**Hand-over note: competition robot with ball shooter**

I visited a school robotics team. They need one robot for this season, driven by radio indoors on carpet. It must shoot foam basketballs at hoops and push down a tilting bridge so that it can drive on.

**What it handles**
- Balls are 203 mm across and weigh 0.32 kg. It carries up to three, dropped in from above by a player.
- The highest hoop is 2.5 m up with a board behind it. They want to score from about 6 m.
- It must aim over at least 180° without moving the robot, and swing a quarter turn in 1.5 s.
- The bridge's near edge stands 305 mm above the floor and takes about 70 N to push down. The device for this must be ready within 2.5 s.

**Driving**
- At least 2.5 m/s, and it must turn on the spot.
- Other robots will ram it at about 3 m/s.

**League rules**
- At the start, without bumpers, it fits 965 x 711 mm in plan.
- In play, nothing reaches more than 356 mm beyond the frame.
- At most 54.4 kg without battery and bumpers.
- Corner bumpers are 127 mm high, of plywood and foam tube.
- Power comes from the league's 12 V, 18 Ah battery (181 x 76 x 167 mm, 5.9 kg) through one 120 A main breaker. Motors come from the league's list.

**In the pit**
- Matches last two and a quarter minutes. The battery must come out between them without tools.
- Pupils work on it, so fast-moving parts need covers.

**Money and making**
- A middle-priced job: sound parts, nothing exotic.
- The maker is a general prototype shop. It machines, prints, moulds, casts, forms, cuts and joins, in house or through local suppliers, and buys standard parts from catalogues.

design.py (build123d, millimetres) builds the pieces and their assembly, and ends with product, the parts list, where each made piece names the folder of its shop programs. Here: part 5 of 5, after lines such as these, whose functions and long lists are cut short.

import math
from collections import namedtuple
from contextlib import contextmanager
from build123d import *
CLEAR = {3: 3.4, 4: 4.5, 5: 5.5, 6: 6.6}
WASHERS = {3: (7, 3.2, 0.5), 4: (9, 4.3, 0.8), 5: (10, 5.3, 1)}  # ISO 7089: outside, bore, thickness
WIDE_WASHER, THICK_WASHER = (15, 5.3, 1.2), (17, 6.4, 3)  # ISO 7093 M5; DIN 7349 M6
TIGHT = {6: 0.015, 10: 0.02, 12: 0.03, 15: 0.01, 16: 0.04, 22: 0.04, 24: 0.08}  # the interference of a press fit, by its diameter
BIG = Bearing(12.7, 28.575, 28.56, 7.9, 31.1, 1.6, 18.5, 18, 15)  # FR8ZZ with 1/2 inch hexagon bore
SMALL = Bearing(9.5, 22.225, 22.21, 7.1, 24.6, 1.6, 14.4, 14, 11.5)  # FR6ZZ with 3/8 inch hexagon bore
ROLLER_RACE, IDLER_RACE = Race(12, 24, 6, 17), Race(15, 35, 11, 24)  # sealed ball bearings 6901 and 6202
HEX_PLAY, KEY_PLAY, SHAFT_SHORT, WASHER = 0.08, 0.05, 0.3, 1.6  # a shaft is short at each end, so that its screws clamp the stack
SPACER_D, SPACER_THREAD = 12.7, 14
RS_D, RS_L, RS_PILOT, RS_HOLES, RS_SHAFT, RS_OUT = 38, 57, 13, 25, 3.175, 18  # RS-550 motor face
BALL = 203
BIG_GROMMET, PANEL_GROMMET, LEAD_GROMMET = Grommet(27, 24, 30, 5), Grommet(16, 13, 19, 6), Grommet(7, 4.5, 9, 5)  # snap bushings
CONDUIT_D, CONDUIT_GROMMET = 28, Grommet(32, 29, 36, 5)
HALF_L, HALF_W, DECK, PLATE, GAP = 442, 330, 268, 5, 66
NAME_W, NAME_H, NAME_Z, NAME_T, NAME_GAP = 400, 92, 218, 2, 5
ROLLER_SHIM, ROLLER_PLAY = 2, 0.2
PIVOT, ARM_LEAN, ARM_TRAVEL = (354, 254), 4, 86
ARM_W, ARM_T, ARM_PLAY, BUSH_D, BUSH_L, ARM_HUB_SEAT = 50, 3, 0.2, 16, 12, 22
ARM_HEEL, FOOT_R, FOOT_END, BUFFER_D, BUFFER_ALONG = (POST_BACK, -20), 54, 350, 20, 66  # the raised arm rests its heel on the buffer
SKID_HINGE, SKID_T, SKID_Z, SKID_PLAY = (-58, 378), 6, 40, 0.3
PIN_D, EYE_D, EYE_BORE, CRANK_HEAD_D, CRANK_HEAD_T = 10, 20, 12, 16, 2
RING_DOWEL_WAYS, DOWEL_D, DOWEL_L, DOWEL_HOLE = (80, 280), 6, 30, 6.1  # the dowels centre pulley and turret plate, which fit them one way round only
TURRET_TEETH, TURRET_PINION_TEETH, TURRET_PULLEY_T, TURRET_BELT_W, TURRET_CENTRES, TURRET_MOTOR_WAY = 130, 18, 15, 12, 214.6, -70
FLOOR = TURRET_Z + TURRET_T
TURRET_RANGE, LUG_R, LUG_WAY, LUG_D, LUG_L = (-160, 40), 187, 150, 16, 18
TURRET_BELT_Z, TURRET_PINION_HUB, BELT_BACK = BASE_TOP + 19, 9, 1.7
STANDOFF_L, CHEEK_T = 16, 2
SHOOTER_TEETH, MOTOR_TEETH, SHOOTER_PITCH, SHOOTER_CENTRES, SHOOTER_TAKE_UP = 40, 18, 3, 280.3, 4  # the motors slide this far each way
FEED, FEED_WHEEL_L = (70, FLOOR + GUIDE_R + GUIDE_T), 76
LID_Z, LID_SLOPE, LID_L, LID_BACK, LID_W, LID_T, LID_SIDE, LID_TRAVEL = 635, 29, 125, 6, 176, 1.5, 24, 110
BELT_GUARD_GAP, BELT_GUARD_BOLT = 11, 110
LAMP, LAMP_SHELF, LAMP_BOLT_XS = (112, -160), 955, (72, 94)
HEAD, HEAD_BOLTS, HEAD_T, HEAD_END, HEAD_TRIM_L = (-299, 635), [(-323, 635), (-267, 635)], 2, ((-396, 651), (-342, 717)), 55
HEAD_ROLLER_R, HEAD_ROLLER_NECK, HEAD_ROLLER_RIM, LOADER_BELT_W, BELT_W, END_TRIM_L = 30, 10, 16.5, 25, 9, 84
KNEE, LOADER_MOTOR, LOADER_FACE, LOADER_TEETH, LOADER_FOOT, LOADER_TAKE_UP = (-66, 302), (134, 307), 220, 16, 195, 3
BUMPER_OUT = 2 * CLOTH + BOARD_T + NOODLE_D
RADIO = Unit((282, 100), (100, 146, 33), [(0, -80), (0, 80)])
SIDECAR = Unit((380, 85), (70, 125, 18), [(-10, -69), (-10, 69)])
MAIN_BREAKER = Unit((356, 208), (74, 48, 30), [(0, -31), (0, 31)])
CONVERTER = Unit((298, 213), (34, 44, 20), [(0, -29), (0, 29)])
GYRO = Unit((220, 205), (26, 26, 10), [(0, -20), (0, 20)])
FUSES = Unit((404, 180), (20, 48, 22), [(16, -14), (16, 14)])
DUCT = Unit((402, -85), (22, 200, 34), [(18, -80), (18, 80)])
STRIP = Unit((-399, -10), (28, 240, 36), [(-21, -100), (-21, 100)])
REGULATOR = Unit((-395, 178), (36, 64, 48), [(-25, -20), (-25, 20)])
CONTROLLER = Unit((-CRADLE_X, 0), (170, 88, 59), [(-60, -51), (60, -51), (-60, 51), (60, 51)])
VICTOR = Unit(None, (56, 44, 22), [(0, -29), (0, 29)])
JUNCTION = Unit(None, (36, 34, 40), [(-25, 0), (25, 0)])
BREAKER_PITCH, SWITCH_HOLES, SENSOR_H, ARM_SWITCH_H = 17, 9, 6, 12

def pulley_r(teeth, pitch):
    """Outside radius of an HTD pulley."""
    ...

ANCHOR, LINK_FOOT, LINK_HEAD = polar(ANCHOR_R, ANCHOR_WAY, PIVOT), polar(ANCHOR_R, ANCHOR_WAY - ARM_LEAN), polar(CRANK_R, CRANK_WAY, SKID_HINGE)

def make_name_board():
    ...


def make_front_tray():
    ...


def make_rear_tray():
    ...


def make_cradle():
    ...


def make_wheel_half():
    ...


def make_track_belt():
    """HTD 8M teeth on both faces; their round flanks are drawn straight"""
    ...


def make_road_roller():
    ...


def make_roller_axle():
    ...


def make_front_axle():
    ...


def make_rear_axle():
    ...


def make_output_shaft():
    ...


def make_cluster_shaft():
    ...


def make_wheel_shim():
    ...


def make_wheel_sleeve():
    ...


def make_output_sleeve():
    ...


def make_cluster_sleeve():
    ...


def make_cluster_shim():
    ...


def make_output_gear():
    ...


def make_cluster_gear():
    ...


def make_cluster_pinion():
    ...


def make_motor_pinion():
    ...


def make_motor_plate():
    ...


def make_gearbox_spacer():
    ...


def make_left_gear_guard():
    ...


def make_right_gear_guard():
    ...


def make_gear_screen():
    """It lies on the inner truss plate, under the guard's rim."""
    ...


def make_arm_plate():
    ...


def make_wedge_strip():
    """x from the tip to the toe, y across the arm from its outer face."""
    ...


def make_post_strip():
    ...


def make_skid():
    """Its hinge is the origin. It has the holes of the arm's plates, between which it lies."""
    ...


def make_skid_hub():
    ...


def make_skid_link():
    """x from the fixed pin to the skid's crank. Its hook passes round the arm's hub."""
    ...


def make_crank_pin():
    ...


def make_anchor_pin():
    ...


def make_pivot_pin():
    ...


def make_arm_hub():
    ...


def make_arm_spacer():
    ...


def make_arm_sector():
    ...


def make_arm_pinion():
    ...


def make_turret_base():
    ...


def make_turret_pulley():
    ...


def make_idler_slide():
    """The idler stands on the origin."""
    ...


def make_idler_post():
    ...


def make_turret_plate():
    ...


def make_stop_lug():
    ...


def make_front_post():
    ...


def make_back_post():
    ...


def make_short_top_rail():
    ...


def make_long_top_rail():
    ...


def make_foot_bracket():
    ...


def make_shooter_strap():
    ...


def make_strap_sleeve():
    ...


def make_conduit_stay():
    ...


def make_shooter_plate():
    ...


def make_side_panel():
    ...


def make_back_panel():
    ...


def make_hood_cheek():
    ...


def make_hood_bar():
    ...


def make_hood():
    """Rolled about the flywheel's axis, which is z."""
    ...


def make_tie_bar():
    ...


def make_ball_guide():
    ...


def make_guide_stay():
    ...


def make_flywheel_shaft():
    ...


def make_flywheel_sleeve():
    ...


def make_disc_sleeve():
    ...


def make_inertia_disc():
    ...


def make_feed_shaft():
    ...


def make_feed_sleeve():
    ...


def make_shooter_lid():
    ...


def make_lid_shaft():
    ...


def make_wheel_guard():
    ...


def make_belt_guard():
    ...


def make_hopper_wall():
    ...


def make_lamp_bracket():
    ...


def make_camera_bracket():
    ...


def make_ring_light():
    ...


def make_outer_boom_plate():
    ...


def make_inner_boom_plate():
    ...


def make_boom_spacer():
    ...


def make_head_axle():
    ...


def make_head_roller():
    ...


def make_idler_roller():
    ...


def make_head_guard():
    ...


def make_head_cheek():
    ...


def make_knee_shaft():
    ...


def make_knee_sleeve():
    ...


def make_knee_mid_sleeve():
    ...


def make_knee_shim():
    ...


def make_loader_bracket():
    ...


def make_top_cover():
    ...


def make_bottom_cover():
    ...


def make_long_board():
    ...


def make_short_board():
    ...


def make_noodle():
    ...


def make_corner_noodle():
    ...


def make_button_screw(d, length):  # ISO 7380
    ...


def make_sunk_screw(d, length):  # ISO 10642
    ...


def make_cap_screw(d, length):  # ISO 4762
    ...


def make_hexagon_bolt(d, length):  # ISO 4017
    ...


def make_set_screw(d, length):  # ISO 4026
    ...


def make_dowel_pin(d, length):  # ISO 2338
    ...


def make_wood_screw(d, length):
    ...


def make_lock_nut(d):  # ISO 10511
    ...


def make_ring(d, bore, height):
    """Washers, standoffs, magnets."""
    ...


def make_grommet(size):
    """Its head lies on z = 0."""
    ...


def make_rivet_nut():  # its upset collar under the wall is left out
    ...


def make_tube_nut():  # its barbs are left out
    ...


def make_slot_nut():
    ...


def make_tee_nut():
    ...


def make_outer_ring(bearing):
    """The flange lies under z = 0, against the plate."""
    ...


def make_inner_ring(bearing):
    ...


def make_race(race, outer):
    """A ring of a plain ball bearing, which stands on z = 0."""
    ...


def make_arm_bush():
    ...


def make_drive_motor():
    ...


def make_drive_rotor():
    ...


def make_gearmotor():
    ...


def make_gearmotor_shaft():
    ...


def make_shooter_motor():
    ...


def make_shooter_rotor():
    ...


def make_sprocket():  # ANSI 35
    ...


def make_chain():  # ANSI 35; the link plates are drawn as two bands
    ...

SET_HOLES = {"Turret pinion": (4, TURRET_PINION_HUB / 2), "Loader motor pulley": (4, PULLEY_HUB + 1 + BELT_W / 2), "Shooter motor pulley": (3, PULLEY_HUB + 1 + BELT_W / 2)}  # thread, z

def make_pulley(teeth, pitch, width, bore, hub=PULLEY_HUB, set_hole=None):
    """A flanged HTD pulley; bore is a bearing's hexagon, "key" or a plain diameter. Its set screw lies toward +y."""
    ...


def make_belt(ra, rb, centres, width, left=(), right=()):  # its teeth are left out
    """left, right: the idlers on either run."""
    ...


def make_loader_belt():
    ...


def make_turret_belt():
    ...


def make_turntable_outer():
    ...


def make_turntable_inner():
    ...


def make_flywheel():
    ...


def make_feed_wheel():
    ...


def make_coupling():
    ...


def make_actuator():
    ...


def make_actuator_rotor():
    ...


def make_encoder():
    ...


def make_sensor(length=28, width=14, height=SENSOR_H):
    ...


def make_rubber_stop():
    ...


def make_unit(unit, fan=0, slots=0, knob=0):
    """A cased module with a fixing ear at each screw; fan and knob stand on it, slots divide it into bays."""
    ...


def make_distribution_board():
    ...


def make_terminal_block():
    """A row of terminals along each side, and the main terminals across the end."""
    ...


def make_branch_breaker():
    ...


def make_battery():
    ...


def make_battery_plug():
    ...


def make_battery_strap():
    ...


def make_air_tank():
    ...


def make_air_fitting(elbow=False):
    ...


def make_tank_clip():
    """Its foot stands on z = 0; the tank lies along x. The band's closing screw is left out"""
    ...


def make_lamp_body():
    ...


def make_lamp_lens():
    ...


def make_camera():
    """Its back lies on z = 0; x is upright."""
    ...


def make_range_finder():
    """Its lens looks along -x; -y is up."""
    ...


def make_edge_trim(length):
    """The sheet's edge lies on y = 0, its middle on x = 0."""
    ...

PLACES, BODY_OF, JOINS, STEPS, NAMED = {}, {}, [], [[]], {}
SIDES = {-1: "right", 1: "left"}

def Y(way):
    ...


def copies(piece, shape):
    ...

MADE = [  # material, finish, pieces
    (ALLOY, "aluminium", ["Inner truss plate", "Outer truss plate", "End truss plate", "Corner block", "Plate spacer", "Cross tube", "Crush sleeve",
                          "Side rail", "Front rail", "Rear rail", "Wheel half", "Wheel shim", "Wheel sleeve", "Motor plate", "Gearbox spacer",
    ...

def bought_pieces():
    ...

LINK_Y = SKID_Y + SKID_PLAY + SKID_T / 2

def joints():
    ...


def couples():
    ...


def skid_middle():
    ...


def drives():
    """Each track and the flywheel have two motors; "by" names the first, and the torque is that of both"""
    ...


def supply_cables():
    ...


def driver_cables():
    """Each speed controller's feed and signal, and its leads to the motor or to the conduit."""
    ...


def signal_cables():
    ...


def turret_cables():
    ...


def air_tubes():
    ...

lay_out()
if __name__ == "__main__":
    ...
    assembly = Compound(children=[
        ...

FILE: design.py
        *copies("Name board", make_name_board()),  # Name board
        *copies("Front tray", make_front_tray()),  # Front tray
        *copies("Rear tray", make_rear_tray()),  # Rear tray
        *copies("Cradle", make_cradle()),  # Cradle
        *copies("Wheel half", make_wheel_half()),  # Wheel half
        *copies("Road roller", make_road_roller()),  # Road roller
        *copies("Roller axle", make_roller_axle()),  # Roller axle
        *copies("Front axle", make_front_axle()),  # Front axle
        *copies("Rear axle", make_rear_axle()),  # Rear axle
        *copies("Wheel shim", make_wheel_shim()),  # Wheel shim
        *copies("Wheel sleeve", make_wheel_sleeve()),  # Wheel sleeve
        *copies("Motor plate", make_motor_plate()),  # Motor plate
        *copies("Gearbox spacer", make_gearbox_spacer()),  # Gearbox spacer
        *copies("Left gear guard", make_left_gear_guard()),  # Left gear guard
        *copies("Right gear guard", make_right_gear_guard()),  # Right gear guard
        *copies("Gear screen", make_gear_screen()),  # Gear screen
        *copies("Output shaft", make_output_shaft()),  # Output shaft
        *copies("Cluster shaft", make_cluster_shaft()),  # Cluster shaft
        *copies("Output gear", make_output_gear()),  # Output gear
        *copies("Cluster gear", make_cluster_gear()),  # Cluster gear
        *copies("Cluster pinion", make_cluster_pinion()),  # Cluster pinion
        *copies("Motor pinion", make_motor_pinion()),  # Motor pinion
        *copies("Output sleeve", make_output_sleeve()),  # Output sleeve
        *copies("Cluster sleeve", make_cluster_sleeve()),  # Cluster sleeve
        *copies("Cluster shim", make_cluster_shim()),  # Cluster shim
        *copies("Arm plate", make_arm_plate()),  # Arm plate
        *copies("Wedge strip", make_wedge_strip()),  # Wedge strip
        *copies("Post strip", make_post_strip()),  # Post strip
        *copies("Arm hub", make_arm_hub()),  # Arm hub
        *copies("Arm spacer", make_arm_spacer()),  # Arm spacer
        *copies("Arm sector", make_arm_sector()),  # Arm sector
        *copies("Arm pinion", make_arm_pinion()),  # Arm pinion
        *copies("Skid", make_skid()),  # Skid
        *copies("Skid hub", make_skid_hub()),  # Skid hub
        *copies("Skid link", make_skid_link()),  # Skid link
        *copies("Crank pin", make_crank_pin()),  # Crank pin
        *copies("Anchor pin", make_anchor_pin()),  # Anchor pin
        *copies("Pivot pin", make_pivot_pin()),  # Pivot pin
        *copies("Turret base", make_turret_base()),  # Turret base
        *copies("Turret pulley", make_turret_pulley()),  # Turret pulley
        *copies("Idler slide", make_idler_slide()),  # Idler slide
        *copies("Idler post", make_idler_post()),  # Idler post
        *copies("Turret plate", make_turret_plate()),  # Turret plate
        *copies("Stop lug", make_stop_lug()),  # Stop lug
        *copies("Front post", make_front_post()),  # Front post
        *copies("Back post", make_back_post()),  # Back post
        *copies("Long top rail", make_long_top_rail()),  # Long top rail
        *copies("Short top rail", make_short_top_rail()),  # Short top rail
        *copies("Foot bracket", make_foot_bracket()),  # Foot bracket
        *copies("Shooter plate", make_shooter_plate()),  # Shooter plate
        *copies("Shooter strap", make_shooter_strap()),  # Shooter strap
        *copies("Strap sleeve", make_strap_sleeve()),  # Strap sleeve
        *copies("Conduit stay", make_conduit_stay()),  # Conduit stay
        *copies("Side panel", make_side_panel()),  # Side panel
        *copies("Back panel", make_back_panel()),  # Back panel
        *copies("Hood", make_hood()),  # Hood
        *copies("Hood cheek", make_hood_cheek()),  # Hood cheek
        *copies("Hood bar", make_hood_bar()),  # Hood bar
        *copies("Tie bar", make_tie_bar()),  # Tie bar
        *copies("Ball guide", make_ball_guide()),  # Ball guide
        *copies("Guide stay", make_guide_stay()),  # Guide stay
        *copies("Flywheel shaft", make_flywheel_shaft()),  # Flywheel shaft
        *copies("Flywheel sleeve", make_flywheel_sleeve()),  # Flywheel sleeve
        *copies("Inertia disc", make_inertia_disc()),  # Inertia disc
        *copies("Disc sleeve", make_disc_sleeve()),  # Disc sleeve
        *copies("Feed shaft", make_feed_shaft()),  # Feed shaft
        *copies("Feed sleeve", make_feed_sleeve()),  # Feed sleeve
        *copies("Shooter lid", make_shooter_lid()),  # Shooter lid
        *copies("Lid shaft", make_lid_shaft()),  # Lid shaft
        *copies("Wheel guard", make_wheel_guard()),  # Wheel guard
        *copies("Belt guard", make_belt_guard()),  # Belt guard
        *copies("Hopper wall", make_hopper_wall()),  # Hopper wall
        *copies("Lamp bracket", make_lamp_bracket()),  # Lamp bracket
        *copies("Camera bracket", make_camera_bracket()),  # Camera bracket
        *copies("Ring light", make_ring_light()),  # Ring light
        *copies("Outer boom plate", make_outer_boom_plate()),  # Outer boom plate
        *copies("Inner boom plate", make_inner_boom_plate()),  # Inner boom plate
        *copies("Boom spacer", make_boom_spacer()),  # Boom spacer
        *copies("Head guard", make_head_guard()),  # Head guard
        *copies("Head cheek", make_head_cheek()),  # Head cheek
        *copies("Head axle", make_head_axle()),  # Head axle
        *copies("Head roller", make_head_roller()),  # Head roller
        *copies("Idler roller", make_idler_roller()),  # Idler roller
        *copies("Knee shaft", make_knee_shaft()),  # Knee shaft
        *copies("Knee sleeve", make_knee_sleeve()),  # Knee sleeve
        *copies("Knee mid sleeve", make_knee_mid_sleeve()),  # Knee mid sleeve
        *copies("Knee shim", make_knee_shim()),  # Knee shim
        *copies("Loader bracket", make_loader_bracket()),  # Loader bracket
        *copies("Long board", make_long_board()),  # Long board
        *copies("Short board", make_short_board()),  # Short board
        *copies("Noodle", make_noodle()),  # Noodle
        *copies("Corner noodle", make_corner_noodle()),  # Corner noodle
        *copies("Top cover", make_top_cover()),  # Top cover
        *copies("Bottom cover", make_bottom_cover()),  # Bottom cover
        *copies("Large outer ring", make_outer_ring(BIG)),  # Large outer ring
        *copies("Large inner ring", make_inner_ring(BIG)),  # Large inner ring
        *copies("Small outer ring", make_outer_ring(SMALL)),  # Small outer ring
        *copies("Small inner ring", make_inner_ring(SMALL)),  # Small inner ring
        *copies("Arm bush", make_arm_bush()),  # Arm bush
        *copies("Eye bush", make_ring(EYE_BORE + TIGHT[EYE_BORE], PIN_D + 0.04, SKID_T)),  # Eye bush
        *copies("Arm buffer", make_ring(BUFFER_D, SPACER_D, GAP)),  # Arm buffer
        *copies("Roller outer ring", make_race(ROLLER_RACE, outer=True)),  # Roller outer ring
        *copies("Roller inner ring", make_race(ROLLER_RACE, outer=False)),  # Roller inner ring
        *copies("Roller shim", make_ring(16, ROLLER_RACE.bore + 0.05, ROLLER_SHIM)),  # Roller shim
        *copies("Idler outer ring", make_race(IDLER_RACE, outer=True)),  # Idler outer ring
        *copies("Idler inner ring", make_race(IDLER_RACE, outer=False)),  # Idler inner ring
        *copies("Track belt", make_track_belt()),  # Track belt
        *copies("Sprocket", make_sprocket()),  # Sprocket
        *copies("Chain", make_chain()),  # Chain
        *copies("Drive motor", make_drive_motor()),  # Drive motor
        *copies("Drive rotor", make_drive_rotor()),  # Drive rotor
        *copies("Shooter motor", make_shooter_motor()),  # Shooter motor
        *copies("Shooter rotor", make_shooter_rotor()),  # Shooter rotor
        *copies("Arm gearmotor", make_gearmotor()),  # Arm gearmotor
        *copies("Arm gearmotor shaft", make_gearmotor_shaft()),  # Arm gearmotor shaft
        *copies("Turret gearmotor", make_gearmotor()),  # Turret gearmotor
        *copies("Turret gearmotor shaft", make_gearmotor_shaft()),  # Turret gearmotor shaft
        *copies("Loader gearmotor", make_gearmotor()),  # Loader gearmotor
        *copies("Loader gearmotor shaft", make_gearmotor_shaft()),  # Loader gearmotor shaft
        *copies("Feeder gearmotor", make_gearmotor()),  # Feeder gearmotor
        *copies("Feeder gearmotor shaft", make_gearmotor_shaft()),  # Feeder gearmotor shaft
        *copies("Lid actuator", make_actuator()),  # Lid actuator
        *copies("Lid actuator rotor", make_actuator_rotor()),  # Lid actuator rotor
        *copies("Turntable outer ring", make_turntable_outer()),  # Turntable outer ring
        *copies("Turntable inner ring", make_turntable_inner()),  # Turntable inner ring
        *copies("Turret pinion", make_pulley(TURRET_PINION_TEETH, 8, TURRET_BELT_W, "key", TURRET_PINION_HUB, SET_HOLES["Turret pinion"])),  # Turret pinion
        *copies("Knee pulley", make_pulley(LOADER_TEETH, 5, BELT_W, SMALL)),  # Knee pulley
        *copies("Loader pulley", make_pulley(LOADER_TEETH, 5, LOADER_BELT_W, SMALL)),  # Loader pulley
        *copies("Loader motor pulley", make_pulley(LOADER_TEETH, 5, BELT_W, "key", set_hole=SET_HOLES["Loader motor pulley"])),  # Loader motor pulley
        *copies("Flywheel pulley", make_pulley(SHOOTER_TEETH, SHOOTER_PITCH, BELT_W, BIG)),  # Flywheel pulley
        *copies("Shooter motor pulley", make_pulley(MOTOR_TEETH, SHOOTER_PITCH, BELT_W, RS_SHAFT, set_hole=SET_HOLES["Shooter motor pulley"])),  # Shooter motor pulley
        *copies("Turret belt", make_turret_belt()),  # Turret belt
        *copies("Loader belt", make_loader_belt()),  # Loader belt
        *copies("Loader motor belt", make_belt(pulley_r(LOADER_TEETH, 5), pulley_r(LOADER_TEETH, 5), math.dist(KNEE, LOADER_MOTOR), BELT_W)),  # Loader motor belt
        *copies("Shooter belt", make_belt(pulley_r(SHOOTER_TEETH, SHOOTER_PITCH), pulley_r(MOTOR_TEETH, SHOOTER_PITCH), SHOOTER_CENTRES, BELT_W)),  # Shooter belt
        *copies("Flywheel", make_flywheel()),  # Flywheel
        *copies("Feed wheel", make_feed_wheel()),  # Feed wheel
        *copies("Coupling", make_coupling()),  # Coupling
        *copies("Rubber stop", make_rubber_stop()),  # Rubber stop
        *copies("Cheek trim", make_edge_trim(HEAD_TRIM_L)),  # Cheek trim
        *copies("End trim", make_edge_trim(END_TRIM_L)),  # End trim
        *copies("Battery", make_battery()),  # Battery
        *copies("Battery strap", make_battery_strap()),  # Battery strap
        *copies("Battery plug", make_battery_plug()),  # Battery plug
        *copies("Main breaker", make_unit(MAIN_BREAKER, knob=14)),  # Main breaker
        *copies("Distribution board", make_distribution_board()),  # Distribution board
        *copies("Terminal block", make_terminal_block()),  # Terminal block
        *copies("Branch breaker", make_branch_breaker()),  # Branch breaker
        *copies("Speed controller", make_unit(VICTOR, fan=40)),  # Speed controller
        *copies("Controller", make_unit(CONTROLLER, slots=5)),  # Controller
        *copies("Digital sidecar", make_unit(SIDECAR, slots=2)),  # Digital sidecar
        *copies("Radio", make_unit(RADIO)),  # Radio
        *copies("Radio converter", make_unit(CONVERTER)),  # Radio converter
        *copies("Gyro", make_unit(GYRO)),  # Gyro
        *copies("Wire duct", make_unit(DUCT, slots=14)),  # Wire duct
        *copies("Terminal strip", make_unit(STRIP, slots=24)),  # Terminal strip
        *copies("Fuse block", make_unit(FUSES, slots=3)),  # Fuse block

        *copies("Conduit box", make_unit(JUNCTION)),  # Conduit box
        *copies("Encoder", make_encoder()),  # Encoder
        *copies("Encoder magnet", make_ring(6, 0, 3)),  # Encoder magnet
        *copies("Limit switch", make_sensor()),  # Limit switch
        *copies("Arm switch", make_sensor(height=ARM_SWITCH_H)),  # Arm switch
        *copies("Photo sensor", make_sensor()),  # Photo sensor
        *copies("Camera", make_camera()),  # Camera
        *copies("Range finder", make_range_finder()),  # Range finder
        *copies("Lamp body", make_lamp_body()),  # Lamp body
        *copies("Lamp lens", make_lamp_lens()),  # Lamp lens
        *copies("Lamp nut", make_ring(29, 22, 8)),  # Lamp nut
        *copies("Air tank", make_air_tank()),  # Air tank
        *copies("Air fitting", make_air_fitting()),  # Air fitting
        *copies("Air elbow", make_air_fitting(elbow=True)),  # Air elbow
        *copies("Tank clip", make_tank_clip()),  # Tank clip
        *copies("Air regulator", make_unit(REGULATOR, knob=26)),  # Air regulator
        *copies("Air valve", make_sensor(50, 30, 16)),  # Air valve
        *copies("Tube nut", make_tube_nut()),  # Tube nut
        *copies("Rivet nut", make_rivet_nut()),  # Rivet nut
        *copies("Slot nut", make_slot_nut()),  # Slot nut
        *copies("Tee nut", make_tee_nut()),  # Tee nut
        *copies("Standoff", make_ring(8, CLEAR[4], STANDOFF_L)),  # Standoff
        *copies("Guard spacer", make_ring(12, CLEAR[5], BELT_GUARD_GAP)),  # Guard spacer
        *copies("Board spacer", make_ring(12, CLEAR[5], NAME_GAP)),  # Board spacer
        *copies("Buffer post", make_ring(LUG_D, CLEAR[5], LUG_L)),  # Buffer post
        *copies("Large grommet", make_grommet(BIG_GROMMET)),  # Large grommet
        *copies("Panel grommet", make_grommet(PANEL_GROMMET)),  # Panel grommet
        *copies("Lead grommet", make_grommet(LEAD_GROMMET)),  # Lead grommet
        *copies("Conduit grommet", make_grommet(CONDUIT_GROMMET)),  # Conduit grommet
        *copies("Washer M3", make_ring(*WASHERS[3])),  # Washer M3
        *copies("Washer M4", make_ring(*WASHERS[4])),  # Washer M4
        *copies("Washer M5", make_ring(*WASHERS[5])),  # Washer M5
        *copies("Wide washer M5", make_ring(*WIDE_WASHER)),  # Wide washer M5
        *copies("Thick washer M6", make_ring(*THICK_WASHER)),  # Thick washer M6
        *copies("Wide washer M6", make_ring(18, 6.4, WASHER)),  # Wide washer M6
        *copies("Washer M6", make_ring(12, 6.4, WASHER)),  # Washer M6
        *copies("Lock nut M3", make_lock_nut(3)),  # Lock nut M3
        *copies("Lock nut M4", make_lock_nut(4)),  # Lock nut M4
        *copies("Lock nut M5", make_lock_nut(5)),  # Lock nut M5
        *copies("Button screw M3x6", make_button_screw(3, 6)),  # Button screw M3x6
        *copies("Button screw M3x10", make_button_screw(3, 10)),  # Button screw M3x10
        *copies("Button screw M3x14", make_button_screw(3, 14)),  # Button screw M3x14
        *copies("Button screw M3x16", make_button_screw(3, 16)),  # Button screw M3x16
        *copies("Button screw M3x20", make_button_screw(3, 20)),  # Button screw M3x20
        *copies("Button screw M3x25", make_button_screw(3, 25)),  # Button screw M3x25
        *copies("Button screw M4x8", make_button_screw(4, 8)),  # Button screw M4x8
        *copies("Button screw M4x10", make_button_screw(4, 10)),  # Button screw M4x10
        *copies("Button screw M4x12", make_button_screw(4, 12)),  # Button screw M4x12
        *copies("Button screw M4x16", make_button_screw(4, 16)),  # Button screw M4x16
        *copies("Button screw M4x30", make_button_screw(4, 30)),  # Button screw M4x30
        *copies("Button screw M5x8", make_button_screw(5, 8)),  # Button screw M5x8
        *copies("Button screw M5x10", make_button_screw(5, 10)),  # Button screw M5x10
        *copies("Button screw M5x12", make_button_screw(5, 12)),  # Button screw M5x12
        *copies("Button screw M5x14", make_button_screw(5, 14)),  # Button screw M5x14
        *copies("Button screw M5x16", make_button_screw(5, 16)),  # Button screw M5x16
        *copies("Button screw M5x20", make_button_screw(5, 20)),  # Button screw M5x20
        *copies("Button screw M5x25", make_button_screw(5, 25)),  # Button screw M5x25
        *copies("Button screw M5x30", make_button_screw(5, 30)),  # Button screw M5x30
        *copies("Button screw M5x40", make_button_screw(5, 40)),  # Button screw M5x40
        *copies("Button screw M6x12", make_button_screw(6, 12)),  # Button screw M6x12
        *copies("Button screw M6x16", make_button_screw(6, 16)),  # Button screw M6x16
        *copies("Button screw M6x20", make_button_screw(6, 20)),  # Button screw M6x20
        *copies("Button screw M6x25", make_button_screw(6, 25)),  # Button screw M6x25
        *copies("Button screw M6x40", make_button_screw(6, 40)),  # Button screw M6x40
        *copies("Button screw M6x45", make_button_screw(6, 45)),  # Button screw M6x45
        *copies("Sunk screw M5x14", make_sunk_screw(5, 14)),  # Sunk screw M5x14
        *copies("Sunk screw M5x16", make_sunk_screw(5, 16)),  # Sunk screw M5x16
        *copies("Sunk screw M5x20", make_sunk_screw(5, 20)),  # Sunk screw M5x20
        *copies("Sunk screw M6x20", make_sunk_screw(6, 20)),  # Sunk screw M6x20
        *copies("Sunk screw M6x25", make_sunk_screw(6, 25)),  # Sunk screw M6x25
        *copies("Set screw M3x4", make_set_screw(3, 4)),  # Set screw M3x4
        *copies("Set screw M4x5", make_set_screw(4, 5)),  # Set screw M4x5
        *copies("Cap screw M5x30", make_cap_screw(5, 30)),  # Cap screw M5x30
        *copies("Hexagon bolt M6x12", make_hexagon_bolt(6, 12)),  # Hexagon bolt M6x12
        *copies("Dowel pin 6x30", make_dowel_pin(DOWEL_D, DOWEL_L)),  # Dowel pin 6x30
        *copies("Dowel pin 10x50", make_dowel_pin(PIN_D, ARM_W)),  # Dowel pin 10x50
        *copies("Wood screw 4x45", make_wood_screw(4, 45)),  # Wood screw 4x45
    ])
    product = {
        "name": "Lights Out, tracked ball-shooting competition robot",
        "yearly": 1,
        "pieces": {**{name: {"folder": name.lower().replace(" ", "_"), "material": material, "finish": finish} for material, finish, names in MADE for name in names},
                   **bought_pieces()},
        "bodies": {body: [copy for copy in BODY_OF if BODY_OF[copy] == body] for body in dict.fromkeys(BODY_OF.values())},
        "joins": JOINS,
        "joints": joints(),
        "loops": [{"between": ["skid link", "chassis"], "at": [ANCHOR[0], LINK_Y, ANCHOR[1]], "axis": list(Y(1))}],
        "stops": [{"joint": "arm", "at": 0, "between": ["Arm plate-1", "Arm buffer-1"]}, {"joint": "arm", "at": ARM_TRAVEL, "between": ["Post strip-1", "Rubber stop-1"]}],
        "couples": couples(),
        "rolls": {"along": [1, 0, 0], "wheels": [[f"{side} {end} wheel", *NAMED[f"{side} {end} wheel"]] for side in SIDES.values() for end in ("rear", "front")]},
        "drives": drives(),
        "tools": [{"on": "Ball guide-1", "at": [0, FEED[0], FLOOR + BALL / 2], "payload_kg": 0.96},  # three balls
                  {"on": "Skid-1", "at": skid_middle(), "payload_kg": 7.2}],
        # 12 V: battery 18 Ah, plug, 120 A main breaker, 13 mm2 leads, distribution board. The main breaker is the stop switch and cuts everything;
        #   the controller also turns every speed controller off on the driver's stop button or on loss of radio.
        # 12 V branches, each with its breaker and a 40 A speed controller: four CIM and two RS-550 motors at 40 A on 3.3 mm2 pairs; arm, turret,
        #   loader and feeder gearmotors at 20 A on 1.5 mm2 pairs. The controllers of these four measure the current and cut it back to 5.5 A after
        #   one second of stall; the arm's never gives more than 12 A. The turret's four pairs run through the conduit, and the loader's and feeder's
        #   go on as 1.5 mm2 cables that also carry their encoders' cores. There are no brakes.
        # 12 V from the board to the fuse block, and from there by 0.25 mm2 cores: 2 A for the digital sidecar, which gives ten PWM signals, switches
        #   the lamp and reads the encoders and the four limit switches; 1 A for sensors and ring light. One cable joins the sidecar to the terminal strip.
        # 24 V, 1.5 A from the board: controller. Its analog module reads the gyro; one cable joins it to the strip, for valve and range finder.
        # 5 V, 5 A from the converter: radio and, by a 1 A fuse and the strip, camera, range finder and the turret's encoders.
        # The strip's 24 ways take 17 circuits, two encoders 4, rear limit switch 1, lamp 1, range finder 1, valve 2, 12 V 1,
        #   5 V 1 and their returns 3. One loom of 20 cores takes them on through the conduit.
        # The camera has a network cable of its own, in one length from the radio through the conduit.
        # The distribution board's own fuses for the fuse block, controller and converter are part of that unit
        # Each speed controller's fan runs off its own input.
        # Air: the tanks are filled before a match; regulator 4 bar, conduit, valve with its buffer tank, lid actuator. All are bought units,
        "cables": supply_cables() + driver_cables() + signal_cables() + turret_cables() + air_tubes(),
        "order": STEPS[0],
        "show": [{"light": True, "seconds": 0.2},
                 {"move": {"roll": 400, "loader": 720}, "seconds": 0.8},
                 {"move": {"turret": -90, "lid": LID_TRAVEL, "flywheel": 720}, "seconds": 1.0},
                 {"move": {"feeder": -540, "flywheel": 3600}, "seconds": 0.8, "steady": True},
                 {"move": {"turret": 0, "lid": 0, "arm": ARM_TRAVEL}, "seconds": 1.8},
                 {"move": {"roll": 550}, "seconds": 0.5},
                 {"move": {"roll": 0, "arm": 0}, "seconds": 1.8}],
        "spec": {"grams": 62000,  # an estimate: 51 kg, with 6 kg of battery and 5 kg of bumpers
                 "size": [2 * (HALF_L + BUMPER_OUT), 2 * (HALF_W + BUMPER_OUT), LAMP_SHELF + 52], "volts": 12,
                 "loads": [{"joint": "arm", "newton_metres": 38}]}}  # the bridge on the skid, with friction
